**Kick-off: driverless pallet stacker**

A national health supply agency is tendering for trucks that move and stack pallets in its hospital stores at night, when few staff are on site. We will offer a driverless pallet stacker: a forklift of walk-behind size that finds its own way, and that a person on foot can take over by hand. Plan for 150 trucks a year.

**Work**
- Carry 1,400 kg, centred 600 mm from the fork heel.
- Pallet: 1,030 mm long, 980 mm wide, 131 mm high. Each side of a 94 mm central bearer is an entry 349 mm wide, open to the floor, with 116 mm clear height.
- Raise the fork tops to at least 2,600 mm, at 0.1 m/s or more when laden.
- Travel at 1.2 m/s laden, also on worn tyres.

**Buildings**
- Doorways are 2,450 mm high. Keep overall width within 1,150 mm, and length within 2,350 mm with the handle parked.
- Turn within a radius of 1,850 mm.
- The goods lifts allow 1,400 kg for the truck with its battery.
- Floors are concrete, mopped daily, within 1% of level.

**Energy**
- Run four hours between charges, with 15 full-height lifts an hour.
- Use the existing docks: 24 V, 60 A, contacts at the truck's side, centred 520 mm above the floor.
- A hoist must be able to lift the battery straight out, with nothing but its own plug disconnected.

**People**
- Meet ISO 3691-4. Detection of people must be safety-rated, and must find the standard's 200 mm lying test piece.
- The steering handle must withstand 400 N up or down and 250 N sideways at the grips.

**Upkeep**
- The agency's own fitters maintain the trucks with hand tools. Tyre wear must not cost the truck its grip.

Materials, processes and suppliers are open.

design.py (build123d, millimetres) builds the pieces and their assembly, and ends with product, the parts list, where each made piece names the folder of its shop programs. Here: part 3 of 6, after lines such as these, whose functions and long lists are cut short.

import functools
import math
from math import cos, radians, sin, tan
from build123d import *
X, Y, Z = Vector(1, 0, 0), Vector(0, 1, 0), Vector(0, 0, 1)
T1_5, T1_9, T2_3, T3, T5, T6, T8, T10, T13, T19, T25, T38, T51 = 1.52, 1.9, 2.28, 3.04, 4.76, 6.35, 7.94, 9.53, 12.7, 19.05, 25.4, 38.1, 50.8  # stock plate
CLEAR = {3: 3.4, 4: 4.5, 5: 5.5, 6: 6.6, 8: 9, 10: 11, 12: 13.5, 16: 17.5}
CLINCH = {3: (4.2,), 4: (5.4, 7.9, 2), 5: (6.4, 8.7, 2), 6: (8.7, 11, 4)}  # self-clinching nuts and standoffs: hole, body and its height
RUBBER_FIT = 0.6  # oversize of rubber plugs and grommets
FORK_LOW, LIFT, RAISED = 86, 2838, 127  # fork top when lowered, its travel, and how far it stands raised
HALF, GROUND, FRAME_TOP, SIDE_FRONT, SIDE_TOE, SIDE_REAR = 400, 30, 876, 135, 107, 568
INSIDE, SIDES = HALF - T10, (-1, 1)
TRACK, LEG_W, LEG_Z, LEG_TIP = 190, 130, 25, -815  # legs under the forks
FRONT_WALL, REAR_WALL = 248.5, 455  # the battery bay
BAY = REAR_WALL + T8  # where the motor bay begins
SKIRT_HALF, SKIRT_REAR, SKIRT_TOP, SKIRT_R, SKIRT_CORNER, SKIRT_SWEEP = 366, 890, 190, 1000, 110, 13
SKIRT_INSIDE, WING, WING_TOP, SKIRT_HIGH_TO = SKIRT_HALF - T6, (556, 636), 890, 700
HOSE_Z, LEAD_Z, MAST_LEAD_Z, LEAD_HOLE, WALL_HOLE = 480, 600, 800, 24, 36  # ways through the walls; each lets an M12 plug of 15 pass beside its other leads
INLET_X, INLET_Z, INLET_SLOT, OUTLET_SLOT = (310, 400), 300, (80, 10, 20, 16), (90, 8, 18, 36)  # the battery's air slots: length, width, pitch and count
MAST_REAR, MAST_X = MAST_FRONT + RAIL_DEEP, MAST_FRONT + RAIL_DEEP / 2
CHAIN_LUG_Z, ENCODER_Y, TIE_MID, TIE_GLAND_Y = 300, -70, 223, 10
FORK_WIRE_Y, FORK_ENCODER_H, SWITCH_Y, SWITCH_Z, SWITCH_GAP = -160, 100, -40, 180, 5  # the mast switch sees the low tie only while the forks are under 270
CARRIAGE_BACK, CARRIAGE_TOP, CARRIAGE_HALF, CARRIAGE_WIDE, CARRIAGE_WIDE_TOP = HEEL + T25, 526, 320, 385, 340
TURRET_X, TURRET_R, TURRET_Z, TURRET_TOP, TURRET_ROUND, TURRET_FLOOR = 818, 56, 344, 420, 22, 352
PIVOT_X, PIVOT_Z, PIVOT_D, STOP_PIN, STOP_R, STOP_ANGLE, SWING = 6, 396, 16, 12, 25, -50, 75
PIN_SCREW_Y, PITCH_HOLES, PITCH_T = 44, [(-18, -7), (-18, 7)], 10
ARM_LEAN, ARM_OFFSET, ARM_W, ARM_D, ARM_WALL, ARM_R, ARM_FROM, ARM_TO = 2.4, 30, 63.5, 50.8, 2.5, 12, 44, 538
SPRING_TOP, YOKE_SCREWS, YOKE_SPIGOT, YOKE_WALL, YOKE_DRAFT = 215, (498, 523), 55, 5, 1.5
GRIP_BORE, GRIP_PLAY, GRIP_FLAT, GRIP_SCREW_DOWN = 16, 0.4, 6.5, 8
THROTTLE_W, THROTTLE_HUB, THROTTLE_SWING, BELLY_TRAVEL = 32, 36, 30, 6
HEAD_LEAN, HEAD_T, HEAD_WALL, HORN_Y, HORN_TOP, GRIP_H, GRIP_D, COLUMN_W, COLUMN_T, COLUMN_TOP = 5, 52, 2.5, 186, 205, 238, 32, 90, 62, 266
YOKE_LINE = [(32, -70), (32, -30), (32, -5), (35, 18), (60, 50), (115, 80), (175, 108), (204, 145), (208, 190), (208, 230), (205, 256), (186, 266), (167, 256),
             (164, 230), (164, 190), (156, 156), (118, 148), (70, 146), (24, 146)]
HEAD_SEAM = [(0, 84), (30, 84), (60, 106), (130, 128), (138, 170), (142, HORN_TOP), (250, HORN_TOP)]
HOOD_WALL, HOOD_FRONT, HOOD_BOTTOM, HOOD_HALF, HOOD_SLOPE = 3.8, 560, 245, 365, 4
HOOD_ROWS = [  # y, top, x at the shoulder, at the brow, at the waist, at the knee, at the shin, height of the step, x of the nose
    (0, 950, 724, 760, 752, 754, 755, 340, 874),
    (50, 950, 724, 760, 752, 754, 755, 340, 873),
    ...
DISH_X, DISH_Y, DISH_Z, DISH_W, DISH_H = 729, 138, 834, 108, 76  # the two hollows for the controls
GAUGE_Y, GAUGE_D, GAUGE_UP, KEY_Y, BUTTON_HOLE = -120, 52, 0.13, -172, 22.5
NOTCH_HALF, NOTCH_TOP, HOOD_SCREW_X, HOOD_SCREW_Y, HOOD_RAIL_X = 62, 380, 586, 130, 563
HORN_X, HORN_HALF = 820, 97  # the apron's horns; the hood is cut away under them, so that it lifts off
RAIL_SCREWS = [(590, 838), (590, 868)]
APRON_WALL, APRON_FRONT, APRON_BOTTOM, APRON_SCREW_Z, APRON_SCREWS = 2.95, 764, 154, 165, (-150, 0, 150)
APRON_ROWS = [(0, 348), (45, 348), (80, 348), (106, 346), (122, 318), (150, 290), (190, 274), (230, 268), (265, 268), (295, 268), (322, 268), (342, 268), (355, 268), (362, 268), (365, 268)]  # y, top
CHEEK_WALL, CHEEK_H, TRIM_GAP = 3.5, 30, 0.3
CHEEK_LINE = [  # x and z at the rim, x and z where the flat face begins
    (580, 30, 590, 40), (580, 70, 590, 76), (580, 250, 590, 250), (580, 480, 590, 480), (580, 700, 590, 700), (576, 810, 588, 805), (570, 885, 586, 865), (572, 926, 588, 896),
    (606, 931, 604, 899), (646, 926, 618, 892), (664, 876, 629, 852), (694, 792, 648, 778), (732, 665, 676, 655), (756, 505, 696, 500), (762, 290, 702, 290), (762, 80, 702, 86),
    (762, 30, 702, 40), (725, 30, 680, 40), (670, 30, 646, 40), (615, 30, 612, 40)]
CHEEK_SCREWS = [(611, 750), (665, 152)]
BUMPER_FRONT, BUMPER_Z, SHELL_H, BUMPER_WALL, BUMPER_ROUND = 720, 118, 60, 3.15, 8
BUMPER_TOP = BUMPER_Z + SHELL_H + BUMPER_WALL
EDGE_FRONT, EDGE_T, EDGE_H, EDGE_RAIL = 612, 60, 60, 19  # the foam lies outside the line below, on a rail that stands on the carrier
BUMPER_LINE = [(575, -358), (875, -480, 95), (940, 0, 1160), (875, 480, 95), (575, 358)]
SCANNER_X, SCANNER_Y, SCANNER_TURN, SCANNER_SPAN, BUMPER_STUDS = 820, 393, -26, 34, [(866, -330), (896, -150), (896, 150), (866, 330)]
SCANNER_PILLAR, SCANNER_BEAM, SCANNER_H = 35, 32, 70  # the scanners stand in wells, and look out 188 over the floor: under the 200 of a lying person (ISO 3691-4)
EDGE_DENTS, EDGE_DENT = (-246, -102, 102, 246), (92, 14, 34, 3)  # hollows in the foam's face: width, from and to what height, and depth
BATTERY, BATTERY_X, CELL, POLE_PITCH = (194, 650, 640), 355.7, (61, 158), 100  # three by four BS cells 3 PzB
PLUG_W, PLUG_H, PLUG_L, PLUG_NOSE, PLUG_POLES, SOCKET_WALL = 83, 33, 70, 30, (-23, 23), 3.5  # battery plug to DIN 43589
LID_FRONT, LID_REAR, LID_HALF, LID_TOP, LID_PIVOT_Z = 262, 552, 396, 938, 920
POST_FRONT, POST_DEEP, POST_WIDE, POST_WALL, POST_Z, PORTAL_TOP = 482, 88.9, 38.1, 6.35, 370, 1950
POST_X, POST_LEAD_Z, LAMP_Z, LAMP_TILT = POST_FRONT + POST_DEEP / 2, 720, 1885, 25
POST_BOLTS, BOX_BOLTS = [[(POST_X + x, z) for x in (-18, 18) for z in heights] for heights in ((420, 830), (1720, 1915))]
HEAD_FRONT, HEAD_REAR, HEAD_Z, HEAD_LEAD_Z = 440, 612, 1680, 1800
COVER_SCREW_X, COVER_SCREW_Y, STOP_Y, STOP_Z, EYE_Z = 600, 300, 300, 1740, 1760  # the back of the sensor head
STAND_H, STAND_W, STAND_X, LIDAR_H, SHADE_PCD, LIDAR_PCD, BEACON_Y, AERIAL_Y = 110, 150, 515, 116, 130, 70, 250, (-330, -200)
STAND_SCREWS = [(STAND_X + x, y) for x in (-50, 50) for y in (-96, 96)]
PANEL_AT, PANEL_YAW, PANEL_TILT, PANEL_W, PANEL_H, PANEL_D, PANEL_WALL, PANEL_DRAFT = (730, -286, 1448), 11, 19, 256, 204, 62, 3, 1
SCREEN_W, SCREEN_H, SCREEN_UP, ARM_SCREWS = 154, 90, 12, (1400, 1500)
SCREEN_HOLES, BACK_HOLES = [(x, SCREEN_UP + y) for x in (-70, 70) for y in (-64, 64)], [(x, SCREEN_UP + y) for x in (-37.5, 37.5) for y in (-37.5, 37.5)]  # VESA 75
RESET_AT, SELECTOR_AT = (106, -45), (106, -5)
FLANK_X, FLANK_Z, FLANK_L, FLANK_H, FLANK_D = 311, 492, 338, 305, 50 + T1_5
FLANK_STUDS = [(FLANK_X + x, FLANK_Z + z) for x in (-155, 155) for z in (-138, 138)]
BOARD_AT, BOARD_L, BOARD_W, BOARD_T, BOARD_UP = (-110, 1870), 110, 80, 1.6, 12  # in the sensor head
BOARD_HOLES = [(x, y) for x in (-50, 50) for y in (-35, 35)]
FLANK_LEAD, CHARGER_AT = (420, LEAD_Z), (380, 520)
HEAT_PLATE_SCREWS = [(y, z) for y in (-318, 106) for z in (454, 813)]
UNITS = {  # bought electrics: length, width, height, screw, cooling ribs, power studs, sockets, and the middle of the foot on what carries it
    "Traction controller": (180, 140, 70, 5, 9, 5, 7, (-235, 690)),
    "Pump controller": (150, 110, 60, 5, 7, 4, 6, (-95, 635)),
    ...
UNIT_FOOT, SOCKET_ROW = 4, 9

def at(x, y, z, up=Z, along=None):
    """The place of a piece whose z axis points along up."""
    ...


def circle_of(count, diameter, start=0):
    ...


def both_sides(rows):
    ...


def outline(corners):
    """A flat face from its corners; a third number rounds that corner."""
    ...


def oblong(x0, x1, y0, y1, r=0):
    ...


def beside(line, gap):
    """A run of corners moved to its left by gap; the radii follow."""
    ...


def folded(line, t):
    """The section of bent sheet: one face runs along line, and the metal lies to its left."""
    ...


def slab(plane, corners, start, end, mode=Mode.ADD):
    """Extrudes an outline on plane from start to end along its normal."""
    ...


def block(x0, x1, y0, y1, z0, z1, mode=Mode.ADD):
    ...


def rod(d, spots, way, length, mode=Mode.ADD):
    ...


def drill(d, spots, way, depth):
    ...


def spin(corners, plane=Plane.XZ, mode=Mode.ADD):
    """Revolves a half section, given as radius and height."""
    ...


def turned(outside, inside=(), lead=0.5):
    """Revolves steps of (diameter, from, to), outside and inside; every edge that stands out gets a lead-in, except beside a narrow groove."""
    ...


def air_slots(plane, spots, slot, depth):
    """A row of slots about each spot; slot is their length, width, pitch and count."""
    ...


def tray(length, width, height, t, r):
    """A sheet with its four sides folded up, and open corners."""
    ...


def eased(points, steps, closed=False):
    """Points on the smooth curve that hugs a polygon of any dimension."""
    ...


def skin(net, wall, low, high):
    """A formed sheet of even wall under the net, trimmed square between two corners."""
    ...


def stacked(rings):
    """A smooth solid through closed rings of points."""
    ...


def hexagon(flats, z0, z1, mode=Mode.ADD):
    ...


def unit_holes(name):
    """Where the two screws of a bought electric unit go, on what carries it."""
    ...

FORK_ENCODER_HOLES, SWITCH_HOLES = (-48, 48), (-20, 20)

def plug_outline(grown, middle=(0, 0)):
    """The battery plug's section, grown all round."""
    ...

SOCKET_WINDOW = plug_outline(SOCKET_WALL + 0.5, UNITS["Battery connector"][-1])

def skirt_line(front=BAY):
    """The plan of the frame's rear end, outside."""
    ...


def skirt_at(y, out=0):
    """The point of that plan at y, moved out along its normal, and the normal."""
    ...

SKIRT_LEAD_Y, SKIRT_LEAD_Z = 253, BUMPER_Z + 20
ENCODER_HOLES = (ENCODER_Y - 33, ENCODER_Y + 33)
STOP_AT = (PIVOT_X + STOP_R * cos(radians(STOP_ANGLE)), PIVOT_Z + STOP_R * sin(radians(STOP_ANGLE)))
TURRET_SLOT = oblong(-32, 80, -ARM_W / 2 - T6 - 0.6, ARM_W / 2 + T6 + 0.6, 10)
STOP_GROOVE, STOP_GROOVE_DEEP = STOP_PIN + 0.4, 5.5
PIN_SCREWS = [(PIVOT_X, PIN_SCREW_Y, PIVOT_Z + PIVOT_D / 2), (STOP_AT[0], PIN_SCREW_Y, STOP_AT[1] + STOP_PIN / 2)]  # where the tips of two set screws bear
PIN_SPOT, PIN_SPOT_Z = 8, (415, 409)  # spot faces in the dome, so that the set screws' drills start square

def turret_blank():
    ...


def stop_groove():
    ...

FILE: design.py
def make_turret():
    with BuildPart() as turret:
        add(turret_blank())
        slab(Plane.XY, TURRET_SLOT, TURRET_FLOOR, TURRET_TOP, Mode.SUBTRACT)
        drill(PIVOT_D, [(PIVOT_X, -TURRET_R, PIVOT_Z)], Y, 2 * TURRET_R)
        drill(STOP_PIN, [(STOP_AT[0], -TURRET_R, STOP_AT[1])], Y, 2 * TURRET_R)
        drill(5, [(x, y, z - 3) for x, y, z in PIN_SCREWS], Z, 40)
        drill(6, [Vector(PIN_SCREWS[1]) + Z * 12], Z, 30)
        drill(PIN_SPOT, [(x, y, z) for (x, y, _), z in zip(PIN_SCREWS, PIN_SPOT_Z)], Z, TURRET_ROUND)
        extrude(Pos(0, 0, TURRET_Z) * stop_groove(), amount=STOP_GROOVE_DEEP, dir=Z, mode=Mode.SUBTRACT)
    return turret.part


def make_tiller_arm():
    with BuildPart() as tube:  # the pivot is the origin
        for wall, mode in ((0, Mode.ADD), (ARM_WALL, Mode.SUBTRACT)):
            slab(Plane.XY, oblong(ARM_OFFSET - ARM_D / 2 + wall, ARM_OFFSET + ARM_D / 2 - wall, wall - ARM_W / 2, ARM_W / 2 - wall, ARM_R - wall), ARM_FROM, ARM_TO, mode)
        drill(8, [(ARM_OFFSET, -ARM_W / 2, SPRING_TOP)], Y, ARM_W)
        drill(CLEAR[5], [(ARM_OFFSET - ARM_D / 2, 0, z) for z in YOKE_SCREWS], X, ARM_WALL)
    return tube.part


def make_tiller_lug():
    with BuildPart() as lug:
        slab(Plane.XZ, [(-24, -18, 16), (41, -50, 30), (41, 60, 100), (ARM_OFFSET + 7, 115, 6), (ARM_OFFSET - 9, 115, 6), (6, 52, 80), (-24, 26, 20)], -T6 / 2, T6 / 2)
        drill(PIVOT_D + 2, [(0, -T6 / 2, 0)], Y, T6)
        drill(3, [(x, -T6 / 2, z) for x, z in PITCH_HOLES], Y, T6)
        first = STOP_ANGLE - ARM_LEAN
        with BuildSketch(Plane.XZ):  # its ends stop the swing
            SlotArc(Edge.make_circle(STOP_R, start_angle=first + 0.45, end_angle=first + SWING - 0.45), STOP_PIN + 0.4)
        extrude(amount=T6, both=True, mode=Mode.SUBTRACT)
    return lug.part


def make_pitch_sensor():
    with BuildPart() as sensor:  # its foot lies on z = 0
        slab(Plane.XY, oblong(-23, 0, -11, 11, 4), 0, PITCH_T)
        drill(24, [(0, 0, 0)], Z, PITCH_T)
        turned([(28, 0, PITCH_T)], [(20.1, 0, 2), (23.1, 2, PITCH_T - 2), (20.1, PITCH_T - 2, PITCH_T)], 0)
        drill(CLEAR[3], [(x, y, 0) for x, y in PITCH_HOLES], Z, PITCH_T)
    return sensor.part


PITCH_HUB, PITCH_SET = 25, Rot(0, 0, 105) * at(PIVOT_D / 2, 0, PITCH_T + 4, X)  # the tip of the hub's set screw


def make_pitch_rotor():
    with BuildPart() as rotor:
        turned([(20, 0.5, 2.05), (23, 2.05, PITCH_T - 2.05), (20, PITCH_T - 2.05, PITCH_T + 0.5), (PITCH_HUB, PITCH_T + 0.5, PITCH_T + 7.5)], [(PIVOT_D + 0.05, 0.5, PITCH_T + 7.5)], 0)
        drill(3, [(PITCH_SET * Pos(0, 0, -1)).position], Plane(PITCH_SET).z_dir, 8)
    return rotor.part


ARM_PLACE = Pos(TURRET_X + PIVOT_X, 0, PIVOT_Z) * Rot(0, -ARM_LEAN, 0)
HEAD_PLACE = ARM_PLACE * Pos(ARM_OFFSET, 0, ARM_TO) * Rot(0, -HEAD_LEAN, 0)
SPRING_FOOT, SPRING_HEAD = Vector(TURRET_X + STOP_AT[0], 0, STOP_AT[1]), (ARM_PLACE * Pos(ARM_OFFSET, 0, SPRING_TOP)).position
SPRING_L = (SPRING_HEAD - SPRING_FOOT).length


def make_gas_spring_rod():
    with BuildPart() as part:
        rod(20, [(0, -ARM_W / 2 + 0.3, 0)], Y, ARM_W - 0.6)
        rod(10, [(0, 0, 0)], Z, 130)
        drill(STOP_PIN + 0.1, [(0, -ARM_W / 2, 0)], Y, ARM_W)
    return part.part


def make_gas_spring_tube():
    with BuildPart() as part:
        turned([(22, 72, SPRING_L - 18), (10, SPRING_L - 18, SPRING_L)], [(10.1, 72, 175), (0, 175, SPRING_L)], 0)
        rod(15, [(0, -29, SPRING_L)], Y, 58)
        drill(8.1, [(0, -30, SPRING_L)], Y, 60)
    return part.part


@functools.cache
def head_frame(depth=0):
    """The Y-shaped body that the yoke and the head are cut from, depth under its skin; x is its thickness."""
    line = [Vector(0, y, z) for y, z in eased(both_sides(YOKE_LINE), 3, closed=True)]
    inward = [X.cross(after - before).normalized() for before, after in zip([line[-1], *line], [*line[1:], line[0]])]
    return stacked([[p + n * (13 - (13 - depth) * cos(radians(a))) + X * (HEAD_T / 2 - depth) * sin(radians(a)) / sin(radians(80)) for p, n in zip(line, inward)] for a in range(-80, 81, 20)])


HEAD_SCREWS, HEAD_FLOOR, GRIP_SCREW_Z = [(0, -18), (0, 18)], HEAD_SEAM[0][1], HORN_TOP - GRIP_SCREW_DOWN
YOKE_SEAT, SPIGOT_PLAY = Plane.XY.rotated((0, HEAD_LEAN, 0)), ARM_WALL + 0.15  # square to the arm
SPIGOT = oblong(SPIGOT_PLAY - ARM_D / 2, ARM_D / 2 - SPIGOT_PLAY, SPIGOT_PLAY - ARM_W / 2, ARM_W / 2 - SPIGOT_PLAY, ARM_R - SPIGOT_PLAY)


def above_seam(gap):
    """The room above the yoke's seam, begun gap above it; its floor falls away to both sides, as draft."""
    return Solid.make_loft([Wire.make_polygon([(x, y, z) for y, z in beside(both_sides(HEAD_SEAM), gap - abs(x) * tan(radians(YOKE_DRAFT)))] + [(x, side * 250, 320) for side in (1, -1)])
                            for x in (-40, 0, 40)], ruled=True)


def yoke_core(prints=0):
    with BuildPart() as core:
        add(head_frame(YOKE_WALL))
        add(above_seam(-YOKE_WALL - 1), mode=Mode.SUBTRACT)
        slab(YOKE_SEAT, oblong(-50, 50, -60, 60), -120, 6, Mode.SUBTRACT)
        slab(YOKE_SEAT, oblong(-14, 16, -21, 21, 8), -YOKE_SPIGOT - prints, 8)
        drill(11, [(x, y, HEAD_FLOOR) for x, y in HEAD_SCREWS], -Z, 15)  # bosses
        block(-50, 50, -250, 250, GRIP_SCREW_Z - 7, HORN_TOP, Mode.SUBTRACT)  # the horns end solid, to hold the grips
        rod(12.5, [(0, y, GRIP_SCREW_Z - 12) for y in (-HORN_Y, HORN_Y)], Z, GRIP_SCREW_DOWN + 12 + prints)
    return core.part


def make_yoke():
    with BuildPart() as yoke:
        add(head_frame())
        add(above_seam(0), mode=Mode.SUBTRACT)
        slab(YOKE_SEAT, oblong(-50, 50, -60, 60), -120, 0, Mode.SUBTRACT)
        slab(YOKE_SEAT, SPIGOT, -YOKE_SPIGOT, 0)
        add(yoke_core(1), mode=Mode.SUBTRACT)
        drill(5, [YOKE_SEAT.from_local_coords((-ARM_D / 2, 0, z - ARM_TO)) for z in YOKE_SCREWS], YOKE_SEAT.x_dir, 15)
        drill(11, [(0, 0, HEAD_FLOOR)], -Z, 8)  # for the lead
        drill(5, [(x, y, HEAD_FLOOR) for x, y in HEAD_SCREWS], -Z, 16)
        drill(GRIP_BORE, [(0, y, HORN_TOP) for y in (-HORN_Y, HORN_Y)], -Z, 2 * GRIP_SCREW_DOWN)
        for side in SIDES:
            drill(6, [(0, side * HORN_Y, GRIP_SCREW_Z)], Y * side, 40)
    return yoke.part


COLUMN_ROOM = oblong(3 - COLUMN_T / 2, COLUMN_T / 2 - 3, 3 - COLUMN_W / 2, COLUMN_W / 2 - 3, 12)
BELLY_SCREWS, BELLY_SCREW_DOWN = (-16, 16), 9
THROTTLE_LEAD = GRIP_H - 14
ROCKER_AT, HORN_BUTTON_AT = [(-COLUMN_T / 2, y, 190) for y in (-14, 14)], (-COLUMN_T / 2, 0, 232)  # the horn button lies under either thumb


def make_tiller_head():
    with BuildPart() as room:
        add(head_frame(HEAD_WALL))
        slab(Plane.XY, COLUMN_ROOM, 60, COLUMN_TOP + 10)
        add(above_seam(HEAD_WALL), mode=Mode.INTERSECT)
        block(-50, 50, -140, 140, HEAD_FLOOR + 6, 300, Mode.INTERSECT)
    with BuildPart() as head:
        add(head_frame())
        slab(Plane.XY, oblong(-COLUMN_T / 2, COLUMN_T / 2, -COLUMN_W / 2, COLUMN_W / 2, 15), 60, COLUMN_TOP)
        add(above_seam(0), mode=Mode.INTERSECT)
        block(-50, 50, -140, 140, 0, 300, Mode.INTERSECT)
        add(room.part, mode=Mode.SUBTRACT)
        rod(10.4, [(0, 0, HEAD_FLOOR + 1)], -Z, 9)  # a bush for the lead
        drill(7.5, [(0, 0, HEAD_FLOOR + 6)], -Z, 14)
        drill(CLEAR[5], [(x, y, HEAD_FLOOR + 6) for x, y in HEAD_SCREWS], -Z, 8)
        drill(GRIP_BORE, [(0, -COLUMN_W / 2, GRIP_H)], Y, COLUMN_W)
        drill(CLEAR[4], [(-COLUMN_T / 2, y, COLUMN_TOP - BELLY_SCREW_DOWN) for y in BELLY_SCREWS], X, 3)
        drill(6, [(0, -COLUMN_W / 2, THROTTLE_LEAD)], Y, COLUMN_W)
        for x, y, z in ROCKER_AT:
            block(x, x + 4, y - 9, y + 9, z - 20, z + 20, Mode.SUBTRACT)
        x, y, z = HORN_BUTTON_AT
        block(x, x + 4, y - 20, y + 20, z - 9, z + 9, Mode.SUBTRACT)
    return head.part


def make_grip():
    with BuildPart() as grip:
        for wall, mode in ((0, Mode.ADD), (HEAD_WALL, Mode.SUBTRACT)):
            with BuildLine(Plane.YZ) as path:
                FilletPolyline((HORN_Y, HORN_TOP + wall), (HORN_Y, GRIP_H), (78 + wall, GRIP_H), radius=22)
            with BuildSketch(Plane((0, HORN_Y, HORN_TOP + wall))):
                Circle(GRIP_D / 2 - wall)
            sweep(path=path.line, mode=mode)
        for start, way, length in ((Vector(0, HORN_Y, HORN_TOP), -Z, 2 * GRIP_SCREW_DOWN + 2), (Vector(0, 78, GRIP_H), -Y, 42)):  # hollow pins
            rod(GRIP_BORE - GRIP_PLAY, [start], way, length)
            drill(6, [start - way * 4], way, length + 4)
        drill(6 + GRIP_PLAY, [(0, HORN_Y, GRIP_SCREW_Z)], Y, GRIP_BORE)  # a set screw in the yoke enters here
        block(-8, 8, 30, 78, GRIP_H + GRIP_FLAT - GRIP_PLAY / 2, GRIP_H + 10, Mode.SUBTRACT)  # the flat that holds the throttle's hub
    return grip.part


def throttle_hub(play, mode):
    for d, length in ((THROTTLE_HUB, THROTTLE_W), (THROTTLE_HUB + 4, 12)):
        rod(d + play, [(0, -(length + play) / 2, 0)], Y, length + play, mode)


def make_throttle_hub():
    with BuildPart() as hub:  # it holds the sensor and the centring spring, and sits on the flat of a grip's pin
        throttle_hub(0, Mode.ADD)
        drill(GRIP_BORE, [(0, -THROTTLE_W / 2, 0)], Y, THROTTLE_W)
        block(-6, 6, -THROTTLE_W / 2, THROTTLE_W / 2, GRIP_FLAT, 9)
    return hub.part


def make_thumb_throttle():
    with BuildPart() as throttle:
        slab(Plane.XZ, [(-24, -36, 16), (24, -36, 16), (27, 10, 20), (10, 36, 10), (-10, 36, 10), (-27, 10, 20)], 0.5 - THROTTLE_W / 2, THROTTLE_W / 2 - 0.5)
        fillet(throttle.faces().filter_by(Axis.Y).edges(), 7)
        throttle_hub(0.1, Mode.SUBTRACT)
    return throttle.part


BELLY_PLAN = oblong(-COLUMN_T / 2, COLUMN_T / 2, -COLUMN_W / 2, COLUMN_W / 2, 18)


def make_belly_pad():
    with BuildPart() as pad:  # a spring in the switch holds it out against the head of the stem
        slab(Plane.XY, BELLY_PLAN, 2 + BELLY_TRAVEL, 32)
        fillet(pad.faces().sort_by(Axis.Z)[-1].edges(), 16)
        block(-10.1, 10.1, -22.1, 22.1, 0, 16, Mode.SUBTRACT)
        block(-13.1, 13.1, -25.1, 25.1, 16, 20 + BELLY_TRAVEL, Mode.SUBTRACT)
    return pad.part


def make_belly_switch():
    with BuildPart() as switch:
        slab(Plane.XY, BELLY_PLAN, 0, 2)
        block(-10, 10, -22, 22, 2, 16)
        block(-13, 13, -25, 25, 16, 20)
        slab(Plane.XY, oblong(3 - COLUMN_T / 2, COLUMN_T / 2 - 3.6, 3.3 - COLUMN_W / 2, COLUMN_W / 2 - 3.3, 13), -16, 0)
        drill(4, [(3 - COLUMN_T / 2, y, -BELLY_SCREW_DOWN) for y in BELLY_SCREWS], X, 11)
        block(-4, 4, -28, 28, -110, -16)  # the tiller's input card
    return switch.part


def snap_in_switch(knob):
    """A switch for a window of 18 by 40, with the side view of its knob."""
    with BuildPart() as switch:
        block(0, 14, -8.7, 8.7, -17, 17)
        for side in SIDES:  # snap arms
            slab(Plane.XZ, [(x, side * z) for x, z in ((1, 18.8), (12, 18.8), (12, 17), (14, 17), (14, 19.8), (9, 19.8), (3.1, 20.7), (3.1, 19.8), (1, 19.8))], -5, 5)
        slab(Plane.XZ, [(0, -23), (0, 23), *knob], -11, 11)
    return switch.part


def make_lift_rocker():
    return snap_in_switch([(-8, 21, 2), (-4, 0, 20), (-8, -21, 2)])


def make_horn_button():
    return snap_in_switch([(-5, 21, 2), (-7, 0, 60), (-5, -21, 2)])


# ---------------------------------------------------------------- covers

def roof_at(x):
    return HOOD_ROWS[0][1] - (x - HOOD_FRONT) * tan(radians(HOOD_SLOPE))


ROOF_UP = Vector(sin(radians(HOOD_SLOPE)), 0, cos(radians(HOOD_SLOPE)))
HOOD_SCREWS = [Vector(HOOD_SCREW_X, y, roof_at(HOOD_SCREW_X)) for y in (-HOOD_SCREW_Y, HOOD_SCREW_Y)]
HOOD_HOLES = [(GAUGE_D, GAUGE_Y), (BUTTON_HOLE, KEY_Y), (BUTTON_HOLE, -KEY_Y)]
HOOD_NOTCHES = [(HORN_HALF + 6, HORN_X - 4), (NOTCH_HALF, 745)]


@functools.cache
def hood_net():
    net = []
    for y, top, shoulder, brow, waist, knee, shin, step, nose in eased(both_sides(HOOD_ROWS), 3):
        roof = [(x, top - HOOD_ROWS[0][1] + roof_at(x)) for x in (HOOD_FRONT - 30, HOOD_FRONT + 10, HOOD_FRONT + 50, shoulder - 18)]
        ledge = min((nose - shin) / 4, 14)
        profile = [*roof, (shoulder + 6, top - 48), (brow - 14, 855), (brow - 5, 810), (brow + 4, 755), ((brow + waist) / 2, 705), (waist, 620), ((waist + knee) / 2, 510), (knee, 420),
                   (shin, step + 32), (shin + ledge, step + 8), (nose - ledge, step), (nose - 3, step - 26), (nose, 280), (nose, HOOD_BOTTOM - 15)]
        line = []
        for x, z in eased(profile, 4):
            out = min(max((math.hypot((abs(y) - DISH_Y) / DISH_W, (z - DISH_Z) / DISH_H) - 0.58) / 0.42, 0), 1)
            line.append(Vector(DISH_X + (x - DISH_X) * out**3 * (10 - 15 * out + 6 * out * out), y, z))
        net.append(line)
    return net

def make_hood():
    with BuildPart() as hood:
        add(skin(hood_net(), HOOD_WALL, (HOOD_FRONT, -HOOD_HALF, HOOD_BOTTOM), (1000, HOOD_HALF, 1000)))
        for half, x in HOOD_NOTCHES:
            slab(Plane.YZ, oblong(-half, half, 200, NOTCH_TOP, 12), x, 900, Mode.SUBTRACT)
        for d, y in HOOD_HOLES:
            drill(d, [(DISH_X + 5, y, DISH_Z)], -X, 15)
        drill(CLEAR[6], [p + ROOF_UP * 3 for p in HOOD_SCREWS], -ROOF_UP, 10)
    return hood.part


def make_hood_rail():
    with BuildPart() as rail:
        x, r, drop = HOOD_RAIL_X, 2 * T3, HOOD_WALL / cos(radians(HOOD_SLOPE))
        slab(Plane.XZ, folded([(x + 42, roof_at(x + 42) - drop), (x, roof_at(x) - drop, r), (x, 880)], T3), -170, 170)
        slab(Plane.XY, folded([(x + 42, SKIRT_INSIDE), (x, SKIRT_INSIDE, r), (x, -SKIRT_INSIDE, r), (x + 42, -SKIRT_INSIDE)], T3), 824, 882)
        slab(Plane.YZ, both_sides([(340, 880), (340, 912, 8), (170, 928)]), x, x + T3)
        drill(CLINCH[6][0], [p + ROOF_UP for p in HOOD_SCREWS], -ROOF_UP, 12)
        drill(CLINCH[6][0], [(x, -HALF, z) for x, z in RAIL_SCREWS], Y, 2 * HALF)
    return rail.part


@functools.cache
def apron_net():
    net = []
    for y, top in eased(both_sides(APRON_ROWS), 3):
        spot, normal = skirt_at(y, APRON_WALL + 0.1)
        lean, lip = 1 + (top - 268) / 25, 9 / max(normal.X, 0.5)
        wall = [(spot.X - lean, top - 26), (spot.X - lean / 3, 225), (spot.X, 205), (spot.X, 185), (spot.X, APRON_BOTTOM - 14)]
        shelf = [(x, top + (spot.X - x) * tan(radians(4))) for x in (690, (690 + spot.X) / 2 - 10, spot.X - lean - 2 * lip, spot.X - lean - lip / 4)]
        net.append([Vector(x, spot.Y, z) for x, z in eased(shelf + wall, 4)])
    return net


def apron_opening():
    """The apron's inner edge follows the hood's nose, and reaches round the turret in two horns."""
    nose = [(row[-1] + 2.5, row[0] + 2 * (row[0] / HOOD_HALF) ** 4) for row in eased(both_sides(HOOD_ROWS), 2) if 125 < row[0] < 368][::-1]
    side = [(700, nose[0][1], 12), *nose, (873, HORN_HALF, 10), (HORN_X, HORN_HALF), (TURRET_X, 40), (TURRET_X, 20)]
    with BuildSketch() as opening:
        add(outline([*side, *[(x, -y, *r) for x, y, *r in side[::-1]]]))
        with Locations((TURRET_X, 0)):
            Circle(TURRET_R + 3)
        fillet(opening.vertices().sort_by_distance((TURRET_X - 30, 0))[:2], 8)
    return opening.sketch.face()


def make_apron():
    with BuildPart() as apron:
        add(skin(apron_net(), APRON_WALL, (APRON_FRONT, -HALF, APRON_BOTTOM), (1000, HALF, 500)))
        extrude(Pos(0, 0, 240) * apron_opening(), amount=160, dir=Z, mode=Mode.SUBTRACT)
        for y in APRON_SCREWS:
            spot, normal = skirt_at(y, 6)
            drill(CLEAR[5], [spot + Z * APRON_SCREW_Z], -normal, 8)
    return apron.part


def cheek_body(depth):
    """The cheek's crown, depth under its outer face; it rises along z from its rim, and y is the truck's height."""
    line, high, rings = eased(CHEEK_LINE, 3, closed=True), CHEEK_H + CHEEK_WALL, []
    first = radians(14)
    for k in range(-1, 8):
        a = first + (math.pi / 2 - first) * k / 7
        points = []
        for before, (x0, y0, x1, y1), after in zip([line[-1], *line], line, [*line[1:], line[0]]):
            out, rise = cos(a) / cos(first), high / (1 - sin(first))
            along = Vector(after[2] - before[2], after[3] - before[3]) * (1 - out) + Vector(after[0] - before[0], after[1] - before[1]) * out
            slope = Vector((x1 - x0) * sin(a) / cos(first), (y1 - y0) * sin(a) / cos(first), rise * cos(a))
            p = Vector(x1 + (x0 - x1) * out, y1 + (y0 - y1) * out, rise * (sin(a) - sin(first)))
            sunk = p + along.cross(slope).normalized() * depth
            points.append(Vector(sunk.X, sunk.Y, p.Z - depth / 8) if k < 0 else sunk)
        rings.append(points)
    return stacked(rings)


@functools.cache
def make_near_cheek():
    with BuildPart() as cheek:
        add(cheek_body(0))
        block(500, 800, 0, 1000, TRIM_GAP, 50, Mode.INTERSECT)
        add(cheek_body(CHEEK_WALL), mode=Mode.SUBTRACT)
        drill(CLEAR[6], [(x, z, 25) for x, z in CHEEK_SCREWS], Z, 15)
    return cheek.part


def make_far_cheek():
    near = make_near_cheek()
    with BuildPart() as cheek:
        add(near)
        mirror(about=Plane.XZ, mode=Mode.REPLACE)
    return cheek.part


def bumper_body(depth):
    with BuildPart() as body:
        plan = [(x, y, r[0] if r else 25) for x, y, *r in beside(BUMPER_LINE, depth)]
        extrude(Pos(0, 0, BUMPER_Z - 10) * outline(plan), amount=BUMPER_TOP - depth - BUMPER_Z + 10, taper=3)
        fillet(body.faces().sort_by(Axis.Z)[-1].edges(), BUMPER_ROUND - depth)
    return body.part


def bumper_opening():
    """The edge that follows the cheeks and the apron."""
    _, corner, apex, _, _ = beside(skirt_line(), -APRON_WALL - 2)
    side = [(500, -HALF - 2), (742, -HALF - 2, 60), (773, corner[1], 6), (corner[0] - 22, corner[1] + 12, 50), (corner[0] + 12, corner[1] + 52, 60)]
    return [*side, apex, *[(x, -y, *r) for x, y, *r in side[::-1]]]


SCANNER_PLACES = [Pos(SCANNER_X, side * SCANNER_Y, BUMPER_Z + SCANNER_PILLAR) * Rot(0, 0, side * SCANNER_TURN + 90 - 90 * side) for side in (-1, 1)]
SCANNER_STUDS = [tuple((place * Pos(x, 0, 0)).position)[:2] for place in SCANNER_PLACES for x in (-SCANNER_SPAN, SCANNER_SPAN)]
EDGE_LEAD_HOLE, EDGE_LEAD_OUT = 18, 47.5  # the foam's lead leaves it this far from the skirt
EDGE_SCREWS = [(x, side * y) for side in SIDES for x, y in ((785, 450), (894, 385), (923, 170))]


def scanner_outline(grown=0):
    return oblong(-SCANNER_SPAN - 14 - grown, SCANNER_SPAN + 14 + grown, -26 - grown, 26 + grown, 25 + grown)


def make_bumper_shell():
    with BuildPart() as shell:
        add(bumper_body(0))
        block(BUMPER_FRONT, 1100, -600, 600, BUMPER_Z + TRIM_GAP, 300, Mode.INTERSECT)
        add(bumper_body(BUMPER_WALL), mode=Mode.SUBTRACT)
        slab(Plane.XY, bumper_opening(), 0, 300, Mode.SUBTRACT)
        drill(CLEAR[6], [(x, y, BUMPER_TOP) for x, y in BUMPER_STUDS], -Z, 5)
        mouth, normal = skirt_at(SKIRT_LEAD_Y, EDGE_LEAD_OUT)
        drill(EDGE_LEAD_HOLE, [mouth + Z * SKIRT_LEAD_Z], -normal, 10)  # for the safety edge's lead and its plug
        for place in SCANNER_PLACES:  # a scanner lifts out of its well with its plate
            slab(Plane(place), scanner_outline(2), 0, SHELL_H, Mode.SUBTRACT)
    return shell.part


def make_bumper_carrier():
    with BuildPart() as carrier:
        slab(Plane.XY, beside(BUMPER_LINE, -EDGE_RAIL), 0, T6)
        block(APRON_FRONT + 2, 1100, -600, 600, 0, T6, Mode.INTERSECT)
        slab(Plane.XY, skirt_line(), 0, T6, Mode.SUBTRACT)
        drill(6, [(x, y, 0) for x, y in SCANNER_STUDS + BUMPER_STUDS], Z, T6)
        drill(CLEAR[5], [(x, y, 0) for x, y in EDGE_SCREWS], Z, T6)
    return carrier.part


# The foam gives 40 mm. Where the scanners' fields are shortened the truck creeps at 0.15 m/s: 8 mm to switch, 15 in 0.1 s of response, and 10 to brake when laden.
def make_safety_edge():
    width, low, high, deep = EDGE_DENT
    with BuildPart() as dents:
        for y in EDGE_DENTS:
            slab(Plane.YZ, oblong(y - width / 2, y + width / 2, low, high, 4), SKIRT_REAR, 1100)
        slab(Plane.XY, beside(BUMPER_LINE, deep - EDGE_T), 0, EDGE_H, Mode.SUBTRACT)
    with BuildPart() as edge:
        slab(Plane.XY, beside(BUMPER_LINE, -EDGE_T), -T6, EDGE_H)
        for end, r in ((-1, 22), (0, 10)):
            fillet(edge.faces().sort_by(Axis.Z)[end].edges().sort_by(Axis.X)[1:], r)
        block(EDGE_FRONT, 1100, -600, 600, -T6, EDGE_H, Mode.INTERSECT)
        slab(Plane.XY, beside(BUMPER_LINE, -1), -T6, EDGE_H, Mode.SUBTRACT)
        slab(Plane.XY, beside(BUMPER_LINE, -EDGE_RAIL - 1), -T6, 0, Mode.SUBTRACT)  # it covers the carrier's rim
        block(EDGE_FRONT, APRON_FRONT, -HALF - 6, HALF + 6, -T6, EDGE_H, Mode.SUBTRACT)
        add(dents.part, mode=Mode.SUBTRACT)
        drill(5, [(x, y, 0) for x, y in EDGE_SCREWS], Z, 12)
    return edge.part


def make_scanner_plate():
    with BuildPart() as plate:
        slab(Plane.XY, scanner_outline(), 0, T3)
        drill(CLEAR[6], [(x, 0, 0) for x in (-SCANNER_SPAN, SCANNER_SPAN)], Z, T3)
        drill(CLEAR[4], [(x, 0, 0) for x in (-14, 14)], Z, T3)
        drill(17, [(0, 0, 0)], Z, T3)  # the lead's M12 plug passes here
    return plate.part


def make_scanner():
    with BuildPart() as scanner:
        slab(Plane.XY, oblong(-25, 25, -25, 25, 6), 0, 24)
        low, high = SCANNER_BEAM - 5, SCANNER_BEAM + 5  # its window
        spin([(0, 24), (22, 24), (22, low), (20, low), (21, high), (22, high), (21, SCANNER_H, 4), (0, SCANNER_H)])
        drill(4, [(x, 0, 0) for x in (-14, 14)], Z, 9)
    return scanner.part


CELLS = [((1 - k) * (-1) ** row * CELL[0], (row - 1.5) * CELL[1]) for row in range(4) for k in range(3)]  # in the order of their links
CELL_POLES = [(x, y + side * (-1) ** (k % 3) * POLE_PITCH / 2) for k, (x, y) in enumerate(CELLS) for side in SIDES]


def make_battery():
    with BuildPart() as battery:
        length, width, height = BATTERY
        slab(Plane.XY, oblong(-length / 2, length / 2, -width / 2, width / 2, 5), 0, height)
        block(4 - length / 2, length / 2 - 4, 4 - width / 2, width / 2 - 4, height - 25, height, Mode.SUBTRACT)
        drill(14, [(0, -width / 2, height - 16)], Y, width)  # lifting eyes
        rod(26, [(x, y, height - 25) for x, y in CELLS], Z, 14)  # vent caps
        for (x0, y0), (x1, y1) in zip(CELL_POLES[1::2], CELL_POLES[2::2]):
            block(min(x0, x1) - 9, max(x0, x1) + 9, y0 - 9, y1 + 9, height - 25, height - 13)  # links
        rod(18, [(*CELL_POLES[k], height - 25) for k in (0, -1)], Z, 25)
    return battery.part


LID_L, LID_H = LID_REAR - LID_FRONT, LID_TOP - FRAME_TOP


def make_battery_lid():
    with BuildPart() as lid:  # lying on its back
        tray(LID_L, 2 * LID_HALF, LID_H, T1_9, 2)
        pivot = POST_X - LID_FRONT - LID_L / 2
        slab(Plane.XZ, [(pivot - 50, LID_H), (pivot - 30, LID_H - 11), (LID_L, LID_H - 11), (LID_L, LID_H)], -HALF, HALF, Mode.SUBTRACT)
        drill(8.3, [(pivot, -HALF, LID_TOP - LID_PIVOT_Z)], Y, 2 * HALF)
        air_slots(Plane.XY, [(BATTERY_X - LID_FRONT - LID_L / 2, 0)], OUTLET_SLOT, T1_9)  # 250 cm2 for the charging gas (EN 62485-3)
    return lid.part


PIVOT_SHOULDER = HALF - LID_HALF + T1_9 + 0.1


def make_lid_pivot():
    with BuildPart() as screw:
        turned([(6, -9, 0), (8, 0, PIVOT_SHOULDER), (13, PIVOT_SHOULDER, PIVOT_SHOULDER + 5)], lead=0.3)
        hexagon(4, PIVOT_SHOULDER + 2, PIVOT_SHOULDER + 5, Mode.SUBTRACT)
    return screw.part


# ---------------------------------------------------------------- sensor portal and electrics

PANEL_PLACE = Pos(*PANEL_AT) * Rot(0, 0, -PANEL_YAW) * Rot(0, -PANEL_TILT, 0) * at(0, 0, 0, X) * Rot(0, 0, PANEL_DRAFT * tan(radians(PANEL_TILT)))  # its drafted side stands plumb
PANEL_LEADS = (1464, 1436)  # for the screen, and for the mode selector and the reset button


def make_post():
    with BuildPart() as post:  # its inner face lies on y = 0
        for wall, mode in ((0, Mode.ADD), (POST_WALL, Mode.SUBTRACT)):
            slab(Plane.XY, oblong(wall - POST_DEEP / 2, POST_DEEP / 2 - wall, wall, POST_WIDE - wall, 8 - wall), POST_Z, PORTAL_TOP, mode)
        drill(6, [(x - POST_X, 0, z) for x, z in POST_BOLTS + BOX_BOLTS], Y, POST_WALL)
        drill(6, [(x, 0, z) for x in (-18, 18) for z in ARM_SCREWS] + [(0, 0, LID_PIVOT_Z)], Y, POST_WALL)
        drill(LEAD_HOLE, [(0, 0, z) for z in (POST_LEAD_Z, HEAD_LEAD_Z)], Y, POST_WALL)
        drill(16, [(0, 0, z) for z in PANEL_LEADS], Y, POST_WALL)
        drill(16, [(0, POST_WIDE, LAMP_Z)], -Y, POST_WALL)
    return post.part


def make_tube_plug():
    with BuildPart() as plug:
        slab(Plane.XY, oblong(-POST_DEEP / 2, POST_DEEP / 2, -POST_WIDE / 2, POST_WIDE / 2, 8), 0, 4)
        for inset, spans in ((POST_WALL + 1.5, [(-14, 0)]), (POST_WALL - RUBBER_FIT / 2, [(z, z + 2) for z in (-13, -9, -5)])):  # core and ribs
            for span in spans:
                slab(Plane.XY, oblong(inset - POST_DEEP / 2, POST_DEEP / 2 - inset, inset - POST_WIDE / 2, POST_WIDE / 2 - inset, 2), *span)
    return plug.part


HEAD_UNITS = ["Navigation computer", "Safety controller", "Network switch", "Horn"]
BAY_UNITS = ["Traction controller", "Pump controller", "Steering controller", "Fuse holder", "Main contactor", "Second contactor", "Steering fuse", "Safety module", "Charge relay", "Battery connector"]
COVER_SCREWS = [(COVER_SCREW_X, y) for y in (-COVER_SCREW_Y, COVER_SCREW_Y)]


def make_head_box():
    with BuildPart() as box:
        slab(Plane.XZ, folded([(HEAD_REAR, PORTAL_TOP), (HEAD_FRONT, PORTAL_TOP, 6), (HEAD_FRONT, HEAD_Z, 6), (HEAD_REAR, HEAD_Z)], T2_3), -HALF, HALF)
        drill(CLINCH[4][0], [(x, y, HEAD_Z) for x, y in COVER_SCREWS], Z, PORTAL_TOP - HEAD_Z)
        drill(CLINCH[4][0], [(x, y, HEAD_Z) for name in HEAD_UNITS for x, y in unit_holes(name)], Z, T2_3)
        drill(CLINCH[5][0], [(x, y, PORTAL_TOP) for x, y in STAND_SCREWS], -Z, T2_3)
        drill(CLINCH[3][0], [(HEAD_FRONT, BOARD_AT[0] + y, BOARD_AT[1] + z) for y, z in BOARD_HOLES], X, T2_3)
        drill(16.5, [(STAND_X, y, PORTAL_TOP) for y in AERIAL_Y], -Z, T2_3)
        drill(25.5, [(STAND_X, 0, PORTAL_TOP)], -Z, T2_3)
        drill(BUTTON_HOLE, [(STAND_X, BEACON_Y, PORTAL_TOP)], -Z, T2_3)
    return box.part


def make_head_end():
    with BuildPart() as end:
        front, low, high = HEAD_FRONT + T2_3, HEAD_Z + T2_3, PORTAL_TOP - T2_3
        slab(Plane.XZ, [(front, low, 5), (HEAD_REAR, low), (HEAD_REAR, high), (front, high, 5)], -T5 / 2, T5 / 2)
        drill(CLEAR[6], [(x, -T5 / 2, z) for x, z in BOX_BOLTS], Y, T5)
        drill(LEAD_HOLE, [(POST_X, -T5 / 2, HEAD_LEAD_Z)], Y, T5)
    return end.part


COVER_X = HEAD_REAR + 4


def make_head_cover():
    with BuildPart() as cover:
        low, high = HEAD_Z - T1_5, PORTAL_TOP + T1_5
        slab(Plane.XZ, folded([(COVER_SCREW_X - 12, low), (COVER_X, low, 3.5), (COVER_X, high, 3.5), (COVER_SCREW_X - 12, high)], T1_5), -HALF, HALF)
        drill(CLEAR[4], [(x, y, low) for x, y in COVER_SCREWS], Z, high - low)
        drill(BUTTON_HOLE, [(COVER_X, y, STOP_Z) for y in (-STOP_Y, STOP_Y)] + [(COVER_X, 0, EYE_Z)], -X, T1_5)
        drill(16.5, [(COVER_X, 0, LAMP_Z)], -X, T1_5)
        with BuildSketch(Plane.YZ.offset(COVER_X)), Locations((-190, 1860), (190, 1860)), GridLocations(1, 12, 1, 6):
            SlotOverall(110, 5)  # vents for the computer
        extrude(amount=-T1_5, mode=Mode.SUBTRACT)
    return cover.part


def make_laser_stand():
    with BuildPart() as stand:
        half, r = STAND_W / 2, 3.5
        slab(Plane.YZ, folded([(-half - 34, 0), (-half + T3, 0, r + T3), (-half + T3, STAND_H - T3, r), (half - T3, STAND_H - T3, r), (half - T3, 0, r + T3), (half + 34, 0)], T3), -68, 68)
        drill(CLEAR[5], [(x - STAND_X, y, 0) for x, y in STAND_SCREWS], Z, T3)
        drill(CLEAR[5], [(x, y, STAND_H) for x, y in circle_of(3, LIDAR_PCD)], -Z, T3)
        drill(CLEAR[5], [(x, y, STAND_H) for x, y in SHADE_STUDS], -Z, T3)
        drill(20, [(0, 0, STAND_H)], -Z, T3)
    return stand.part


SHADE_STUDS = circle_of(4, SHADE_PCD + 20, 45)


def make_sun_hood():
    with BuildPart() as hood:
        tray(170, 170, 16, T1_5, 2)
        drill(CLEAR[5], [(x, y, 0) for x, y in SHADE_STUDS], Z, T1_5)
    return hood.part


def make_lidar():
    with BuildPart() as lidar:
        slab(Plane.XY, oblong(-47, 47, -47, 47, 22), 0, 55)
        spin([(0, 55), (44, 55), (46, LIDAR_H - 10), (48, LIDAR_H - 10), (48, LIDAR_H, 5), (0, LIDAR_H)])
        drill(5, [(x, y, 0) for x, y in circle_of(3, LIDAR_PCD)], Z, 10)
    return lidar.part


def make_line_lamp():
    with BuildPart() as lamp:  # it shines along -y, tilted away from its wall, so that its line lies 0.9 m out
        rod(16, [(0, 0, -10)], Z, 10)
        hexagon(22, 0, 8)
        rod(14, [(0, 0, 8)], Z, 16)
        spin([(0, -40), (19, -40), (19, -44), (24, -44), (24, 16, 10), (0, 16)], Plane(Pos(0, 0, 40) * Rot(-LAMP_TILT, 0, 0)))
    return lamp.part


def cable_gland(cable):
    with BuildPart() as gland:  # tightened on its cable
        spin([(5, -8), (8, -8), (8, 0), (9.5, 0), (9.5, 22, 4), (cable / 2, 22), (cable / 2, 12), (5, 12)])
        hexagon(19.5, 0, 5)
        drill(10, [(0, 0, 0)], Z, 5)
    return gland.part


def make_plug_gland():
    with BuildPart() as gland:  # an M12 plug passes it before the slit insert is laid round the lead
        spin([(8.5, -8), (12.5, -8), (12.5, 0), (14, 0), (14, 26, 3), (8.5, 26), (8.5, 24), (9.5, 24), (9.5, 14), (8.5, 14)])
        hexagon(29, 0, 6)
        drill(17, [(0, 0, 0)], Z, 6)
    return gland.part


def make_gland_insert():
    with BuildPart() as insert:
        turned([(19, 14, 24)], [(6, 14, 24)], 0)
        block(0, 10, -0.1, 0.1, 14, 24, Mode.SUBTRACT)
    return insert.part


@functools.cache
def panel_device(d, behind, head):
    """What is held in a round hole by a nut: its threaded neck, and its head as a half section."""
    with BuildPart() as device:
        spin([(0, -behind), (d / 2, -behind), (d / 2, 0), *head, (0, head[-1][1])])
    return device.part


def make_stop_button():
    return panel_device(22, 46, ((20, 0), (20, 2), (14.5, 2), (14.5, 11), (9, 11), (9, 20), (20, 20), (20, 30, 4), (10, 36)))


def make_key_switch():
    return panel_device(22, 40, ((15, 0), (14, 6), (7, 6), (7, 12)))


def make_gauge():
    return panel_device(GAUGE_D - 0.4, 48, ((29, 0), (29, 5, 2), (24, 6), (24, 4)))


def make_reset_button():
    return panel_device(16, 26, ((10, 0), (10, 4), (7, 4), (7, 6)))


def make_mode_selector():
    with BuildPart() as selector:  # with its key
        add(panel_device(16, 30, ((10, 0), (10, 5), (6, 5), (6, 8))))
        slab(Plane.YZ, [(-4, 8), (4, 8), (4, 12), (11, 15, 3), (11, 31, 7), (-11, 31, 7), (-11, 15, 3), (-4, 12)], -1.5, 1.5)
        drill(5, [(-1.5, 0, 25)], X, 3)
    return selector.part


def make_beacon():
    return panel_device(22, 16, ((30, 0), (30, 22), (27, 22), (26, 80, 14)))


def make_aerial():
    return panel_device(16, 14, ((12, 0), (12, 14), (7, 22), (5, 150, 3)))


def make_obstacle_camera():
    return panel_device(22, 16, ((36, 0), (36, 44, 5), (20, 46), (20, 43)))


PANEL_SIDE = Pos(-PANEL_W / 2, 0, -PANEL_D) * Rot(0, PANEL_DRAFT, 0)
PANEL_SIDE_SCREWS, PANEL_GROMMET = [PANEL_SIDE * at(0, y, PANEL_D / 2, -X) for y in (-42, 70)], PANEL_SIDE * at(0, 0, PANEL_D / 2 - 10, -X)
SCREEN_BACK, SCREEN_REAR = -PANEL_WALL - 8, -42


def panel_body(depth):
    with BuildPart() as body:
        plan = oblong(depth - PANEL_W / 2, PANEL_W / 2 - depth, depth - PANEL_H / 2, PANEL_H / 2 - depth, 22 - depth)
        extrude(Pos(0, 0, -PANEL_D) * outline(plan), amount=PANEL_D - depth, taper=PANEL_DRAFT)
        fillet(body.faces().sort_by(Axis.Z)[-1].edges(), 7 - depth)
    return body.part


def panel_moulding():
    with BuildPart() as case:  # its face lies on z = 0
        add(panel_body(0))
        add(panel_body(PANEL_WALL), mode=Mode.SUBTRACT)
        slab(Plane.XY, oblong(-SCREEN_W / 2, SCREEN_W / 2, SCREEN_UP - SCREEN_H / 2, SCREEN_UP + SCREEN_H / 2, 2), -PANEL_WALL, 0, Mode.SUBTRACT)
        with Locations(*[(x, y, SCREEN_BACK) for x, y in SCREEN_HOLES]):
            Cone(4, 4.2, -PANEL_WALL - SCREEN_BACK, align=(Align.CENTER, Align.CENTER, Align.MIN))
        drill(3.4, [(x, y, SCREEN_BACK) for x, y in SCREEN_HOLES], Z, 9.2)
        drill(16.3, [(*RESET_AT, 0), (*SELECTOR_AT, 0)], -Z, PANEL_WALL)
    return case.part


def make_panel_case():
    with BuildPart() as case:
        add(panel_moulding())
        for d, place in [(16, PANEL_GROMMET)] + [(CLEAR[5], place) for place in PANEL_SIDE_SCREWS]:
            drill(d, [(place * Pos(0, 0, 1)).position], -Plane(place).z_dir, PANEL_WALL + 2)
    return case.part


def make_panel_back():
    with BuildPart() as back:
        slab(Plane.XY, oblong(-PANEL_W / 2, PANEL_W / 2, -PANEL_H / 2, PANEL_H / 2, 22), 0, T1_5)
        drill(CLEAR[5], [(x, y, 0) for x, y in BACK_HOLES], Z, T1_5)
    return back.part


def make_touch_screen():
    with BuildPart() as screen:
        block(-88, 88, SCREEN_UP - 56, SCREEN_UP + 56, SCREEN_REAR, -PANEL_WALL)
        block(0.5 - SCREEN_W / 2, SCREEN_W / 2 - 0.5, SCREEN_UP + 1 - SCREEN_H / 2, SCREEN_UP - 1 + SCREEN_H / 2, -PANEL_WALL, -0.5)
        block(-80, 80, SCREEN_UP - 71, SCREEN_UP + 71, SCREEN_BACK - 1, SCREEN_BACK)
        drill(CLEAR[4], [(x, y, SCREEN_BACK) for x, y in SCREEN_HOLES], -Z, 1)
        drill(5, [(x, y, SCREEN_REAR) for x, y in BACK_HOLES], Z, 10)
    return screen.part


def make_panel_arm():
    with BuildPart() as arm:  # two prongs from the post, bent to turn the panel toward the near side
        across, ends = Plane(PANEL_PLACE * PANEL_SIDE).x_dir, [(PANEL_PLACE * place).position for place in PANEL_SIDE_SCREWS]
        ahead, seat = across.cross(Z), ends[0] - across * T5
        knee = seat + ahead * (-HALF - seat.Y) / ahead.Y
        slab(Plane.XY, folded([(POST_FRONT + 10, -HALF), (knee.X, -HALF, 2 * T5 if ahead.Y > 0 else T5), tuple(seat + ahead * 40)[:2]], T5), ARM_SCREWS[0] - 20, ARM_SCREWS[1] + 20)
        drill(CLEAR[6], [(POST_X + x, -HALF, z) for x in (-18, 18) for z in ARM_SCREWS], Y, T5)
        drill(CLEAR[5], [end + across for end in ends], -across, T5 + 2)
        block(POST_X - 12, 800, -450, -350, ARM_SCREWS[0] + 12, ARM_SCREWS[1] - 14, Mode.SUBTRACT)
    return arm.part


FLANK_PLACE = at(FLANK_X, -HALF, FLANK_Z, -Y)


def flank_holes(d, spots):
    drill(d, [(x - FLANK_X, z - FLANK_Z, 0) for x, z in spots], Z, T1_5)


def make_flank_box():
    with BuildPart() as box:
        tray(FLANK_L, FLANK_H, FLANK_D, T1_5, 1.5)
        flank_holes(CLEAR[5], FLANK_STUDS)
        flank_holes(CLEAR[4], unit_holes("DC converter"))
        flank_holes(LEAD_HOLE, [FLANK_LEAD])
        with BuildSketch(Plane.XZ), Locations((0, 28)), GridLocations(13, 1, 22, 1):
            SlotOverall(34, 5, rotation=55)  # air slots, above and below
        extrude(amount=FLANK_H, both=True, mode=Mode.SUBTRACT)
    return box.part


def make_flank_lid():
    with BuildPart() as lid:
        slab(Plane.XY, oblong(-FLANK_L / 2, FLANK_L / 2, -FLANK_H / 2, FLANK_H / 2, 4), 0, T1_5)
        flank_holes(CLEAR[5], FLANK_STUDS)
    return lid.part


def make_lamp_board():
    with BuildPart() as board:
        slab(Plane.XY, oblong(-BOARD_L / 2, BOARD_L / 2, -BOARD_W / 2, BOARD_W / 2, 3), 0, BOARD_T)
        drill(3.2, [(x, y, 0) for x, y in BOARD_HOLES], Z, BOARD_T)
    return board.part


def make_heat_plate():
    with BuildPart() as plate:
        slab(Plane.YZ, oblong(-332, 132, 440, 827, 8), 0, T10)
        slab(Plane.YZ, SOCKET_WINDOW, 0, T10, Mode.SUBTRACT)
        drill(CLEAR[6], [(0, y, z) for y, z in HEAT_PLATE_SCREWS], X, T10)
        drill(5, [(0, y, z) for name in BAY_UNITS for y, z in unit_holes(name)], X, T10)
    return plate.part


def electric_unit(name):
    """A case on a foot with a screw hole at each end; cooling ribs, power studs and plug sockets stand on top."""
    length, width, height, screw, ribs, studs, sockets, _ = UNITS[name]
    with BuildPart() as unit:
        slab(Plane.XY, oblong(-width / 2, width / 2, -length / 2, length / 2, 4), 0, UNIT_FOOT)
        slab(Plane.XY, oblong(2 - width / 2, width / 2 - 2, 16 - length / 2, length / 2 - 16, 4), UNIT_FOOT, height - 8)
        drill(CLEAR[screw], [(0, side * (length / 2 - 8), 0) for side in (-1, 1)], Z, UNIT_FOOT)
        for k in range(ribs):
            x = (k + 0.5) * (width - 12) / ribs + 6 - width / 2
            block(x - 1.5, x + 1.5, 44 - length / 2, length / 2 - 44, height - 8, height)
        for k in range(studs):
            rod(9, [terminal_at(name, k, True)], -Z, 8)
        for k in range(sockets):
            x, y, _ = terminal_at(name, k, False)
            block(x - 7, x + 7, y - 7, y + 7, height - 8, height)
    return unit.part


def terminal_at(name, k, stud):
    length, width, height, _, _, studs, sockets, _ = UNITS[name]
    across = studs if stud else min(sockets, SOCKET_ROW)
    return (k % across + 0.5) * (width - 8) / across + 4 - width / 2, (length / 2 - 26) * (1 if stud or k >= across else -1), height


SOCKET_MOUTH = -T10 - T8


def make_battery_connector():
    with BuildPart() as socket:  # it is sealed to the heat plate; its mouth lies flush in the battery bay, so the battery lifts out past it
        add(electric_unit("Battery connector"))
        slab(Plane.XY, plug_outline(SOCKET_WALL), SOCKET_MOUTH, 0)
        slab(Plane.XY, plug_outline(0.2), SOCKET_MOUTH, SOCKET_MOUTH + PLUG_NOSE, Mode.SUBTRACT)
        block(-3, 3, PLUG_H / 2 - 3, PLUG_H / 2 + 1, SOCKET_MOUTH, SOCKET_MOUTH + PLUG_NOSE)  # its key
        rod(10.04, [(x, 0, SOCKET_MOUTH + PLUG_NOSE) for x in PLUG_POLES], -Z, 20)  # the plug's sprung sleeves grip these pins
    return socket.part


def make_battery_plug():
    with BuildPart() as plug:  # it hangs on the battery's leads under the lid, and is pulled by hand (EN 1175)
        slab(Plane.XY, plug_outline(0), -PLUG_L, PLUG_NOSE)
        chamfer(plug.faces().sort_by(Axis.Z)[-1].edges(), 1)
        block(-3.2, 3.2, PLUG_H / 2 - 3.2, PLUG_H / 2, 0, PLUG_NOSE, Mode.SUBTRACT)
        drill(10, [(x, 0, PLUG_NOSE) for x in PLUG_POLES], -Z, 22)
        slab(Plane.XY, [(-PLUG_W / 2, 0), (PLUG_W / 2, 0), (58, 24, 10), (58, 68, 16), (-58, 68, 16), (-58, 24, 10)], -PLUG_L, 14 - PLUG_L)  # handle
        slab(Plane.XY, oblong(-46, 46, 24, 54, 10), -PLUG_L, 14 - PLUG_L, Mode.SUBTRACT)
    return plug.part


def unit_place(name):
    a, b = UNITS[name][-1]
    if name in BAY_UNITS:
        return at(BAY + T10, a, b, X)
    if name in HEAD_UNITS:
        return Pos(a, b, HEAD_Z + T2_3)
    return at(a, -HALF - T1_5, b, -Y) if name == "DC converter" else at(CARRIAGE_BACK, a, b + RAISED, X)


def unit_screws(names):
    return [unit_place(name) * Pos(0, side * (UNITS[name][0] / 2 - 8), UNIT_FOOT) for name in names for side in SIDES]


def make_height_encoder():
    with BuildPart() as encoder:
        slab(Plane.XY, oblong(-24, 24, -41, 41, 4), 0, UNIT_FOOT)
        slab(Plane.XZ, oblong(-24, 24, UNIT_FOOT, 62, 3), -25, 25)
        rod(10, [(0, 0, 62)], Z, 14)
        drill(CLEAR[5], [(0, y - ENCODER_Y, 0) for y in ENCODER_HOLES], Z, UNIT_FOOT)
    return encoder.part


def make_fork_encoder():
    with BuildPart() as encoder:  # it stands on the near leg, between the heel beam and the low tie
        slab(Plane.XY, oblong(-24, 24, -56, 56, 4), 0, UNIT_FOOT)
        slab(Plane.YZ, [(-40, UNIT_FOOT), (40, UNIT_FOOT), (40, FORK_ENCODER_H - 14, 3), (-40, FORK_ENCODER_H - 14, 30)], -24, 24)
        rod(10, [(0, FORK_WIRE_Y + TRACK, FORK_ENCODER_H)], -Z, 14)
        drill(CLEAR[5], [(0, y, 0) for y in FORK_ENCODER_HOLES], Z, UNIT_FOOT)
    return encoder.part


def make_mast_switch():
    with BuildPart() as switch:  # it stands on the front bulkhead, and faces the low tie
        block(-27, 27, -16, 16, 0, UNIT_FOOT)
        block(-12, 12, -16, 16, UNIT_FOOT, FRONT_WALL - MAST_REAR - SWITCH_GAP)
        drill(CLEAR[5], [(x, 0, 0) for x in SWITCH_HOLES], Z, UNIT_FOOT)
    return switch.part
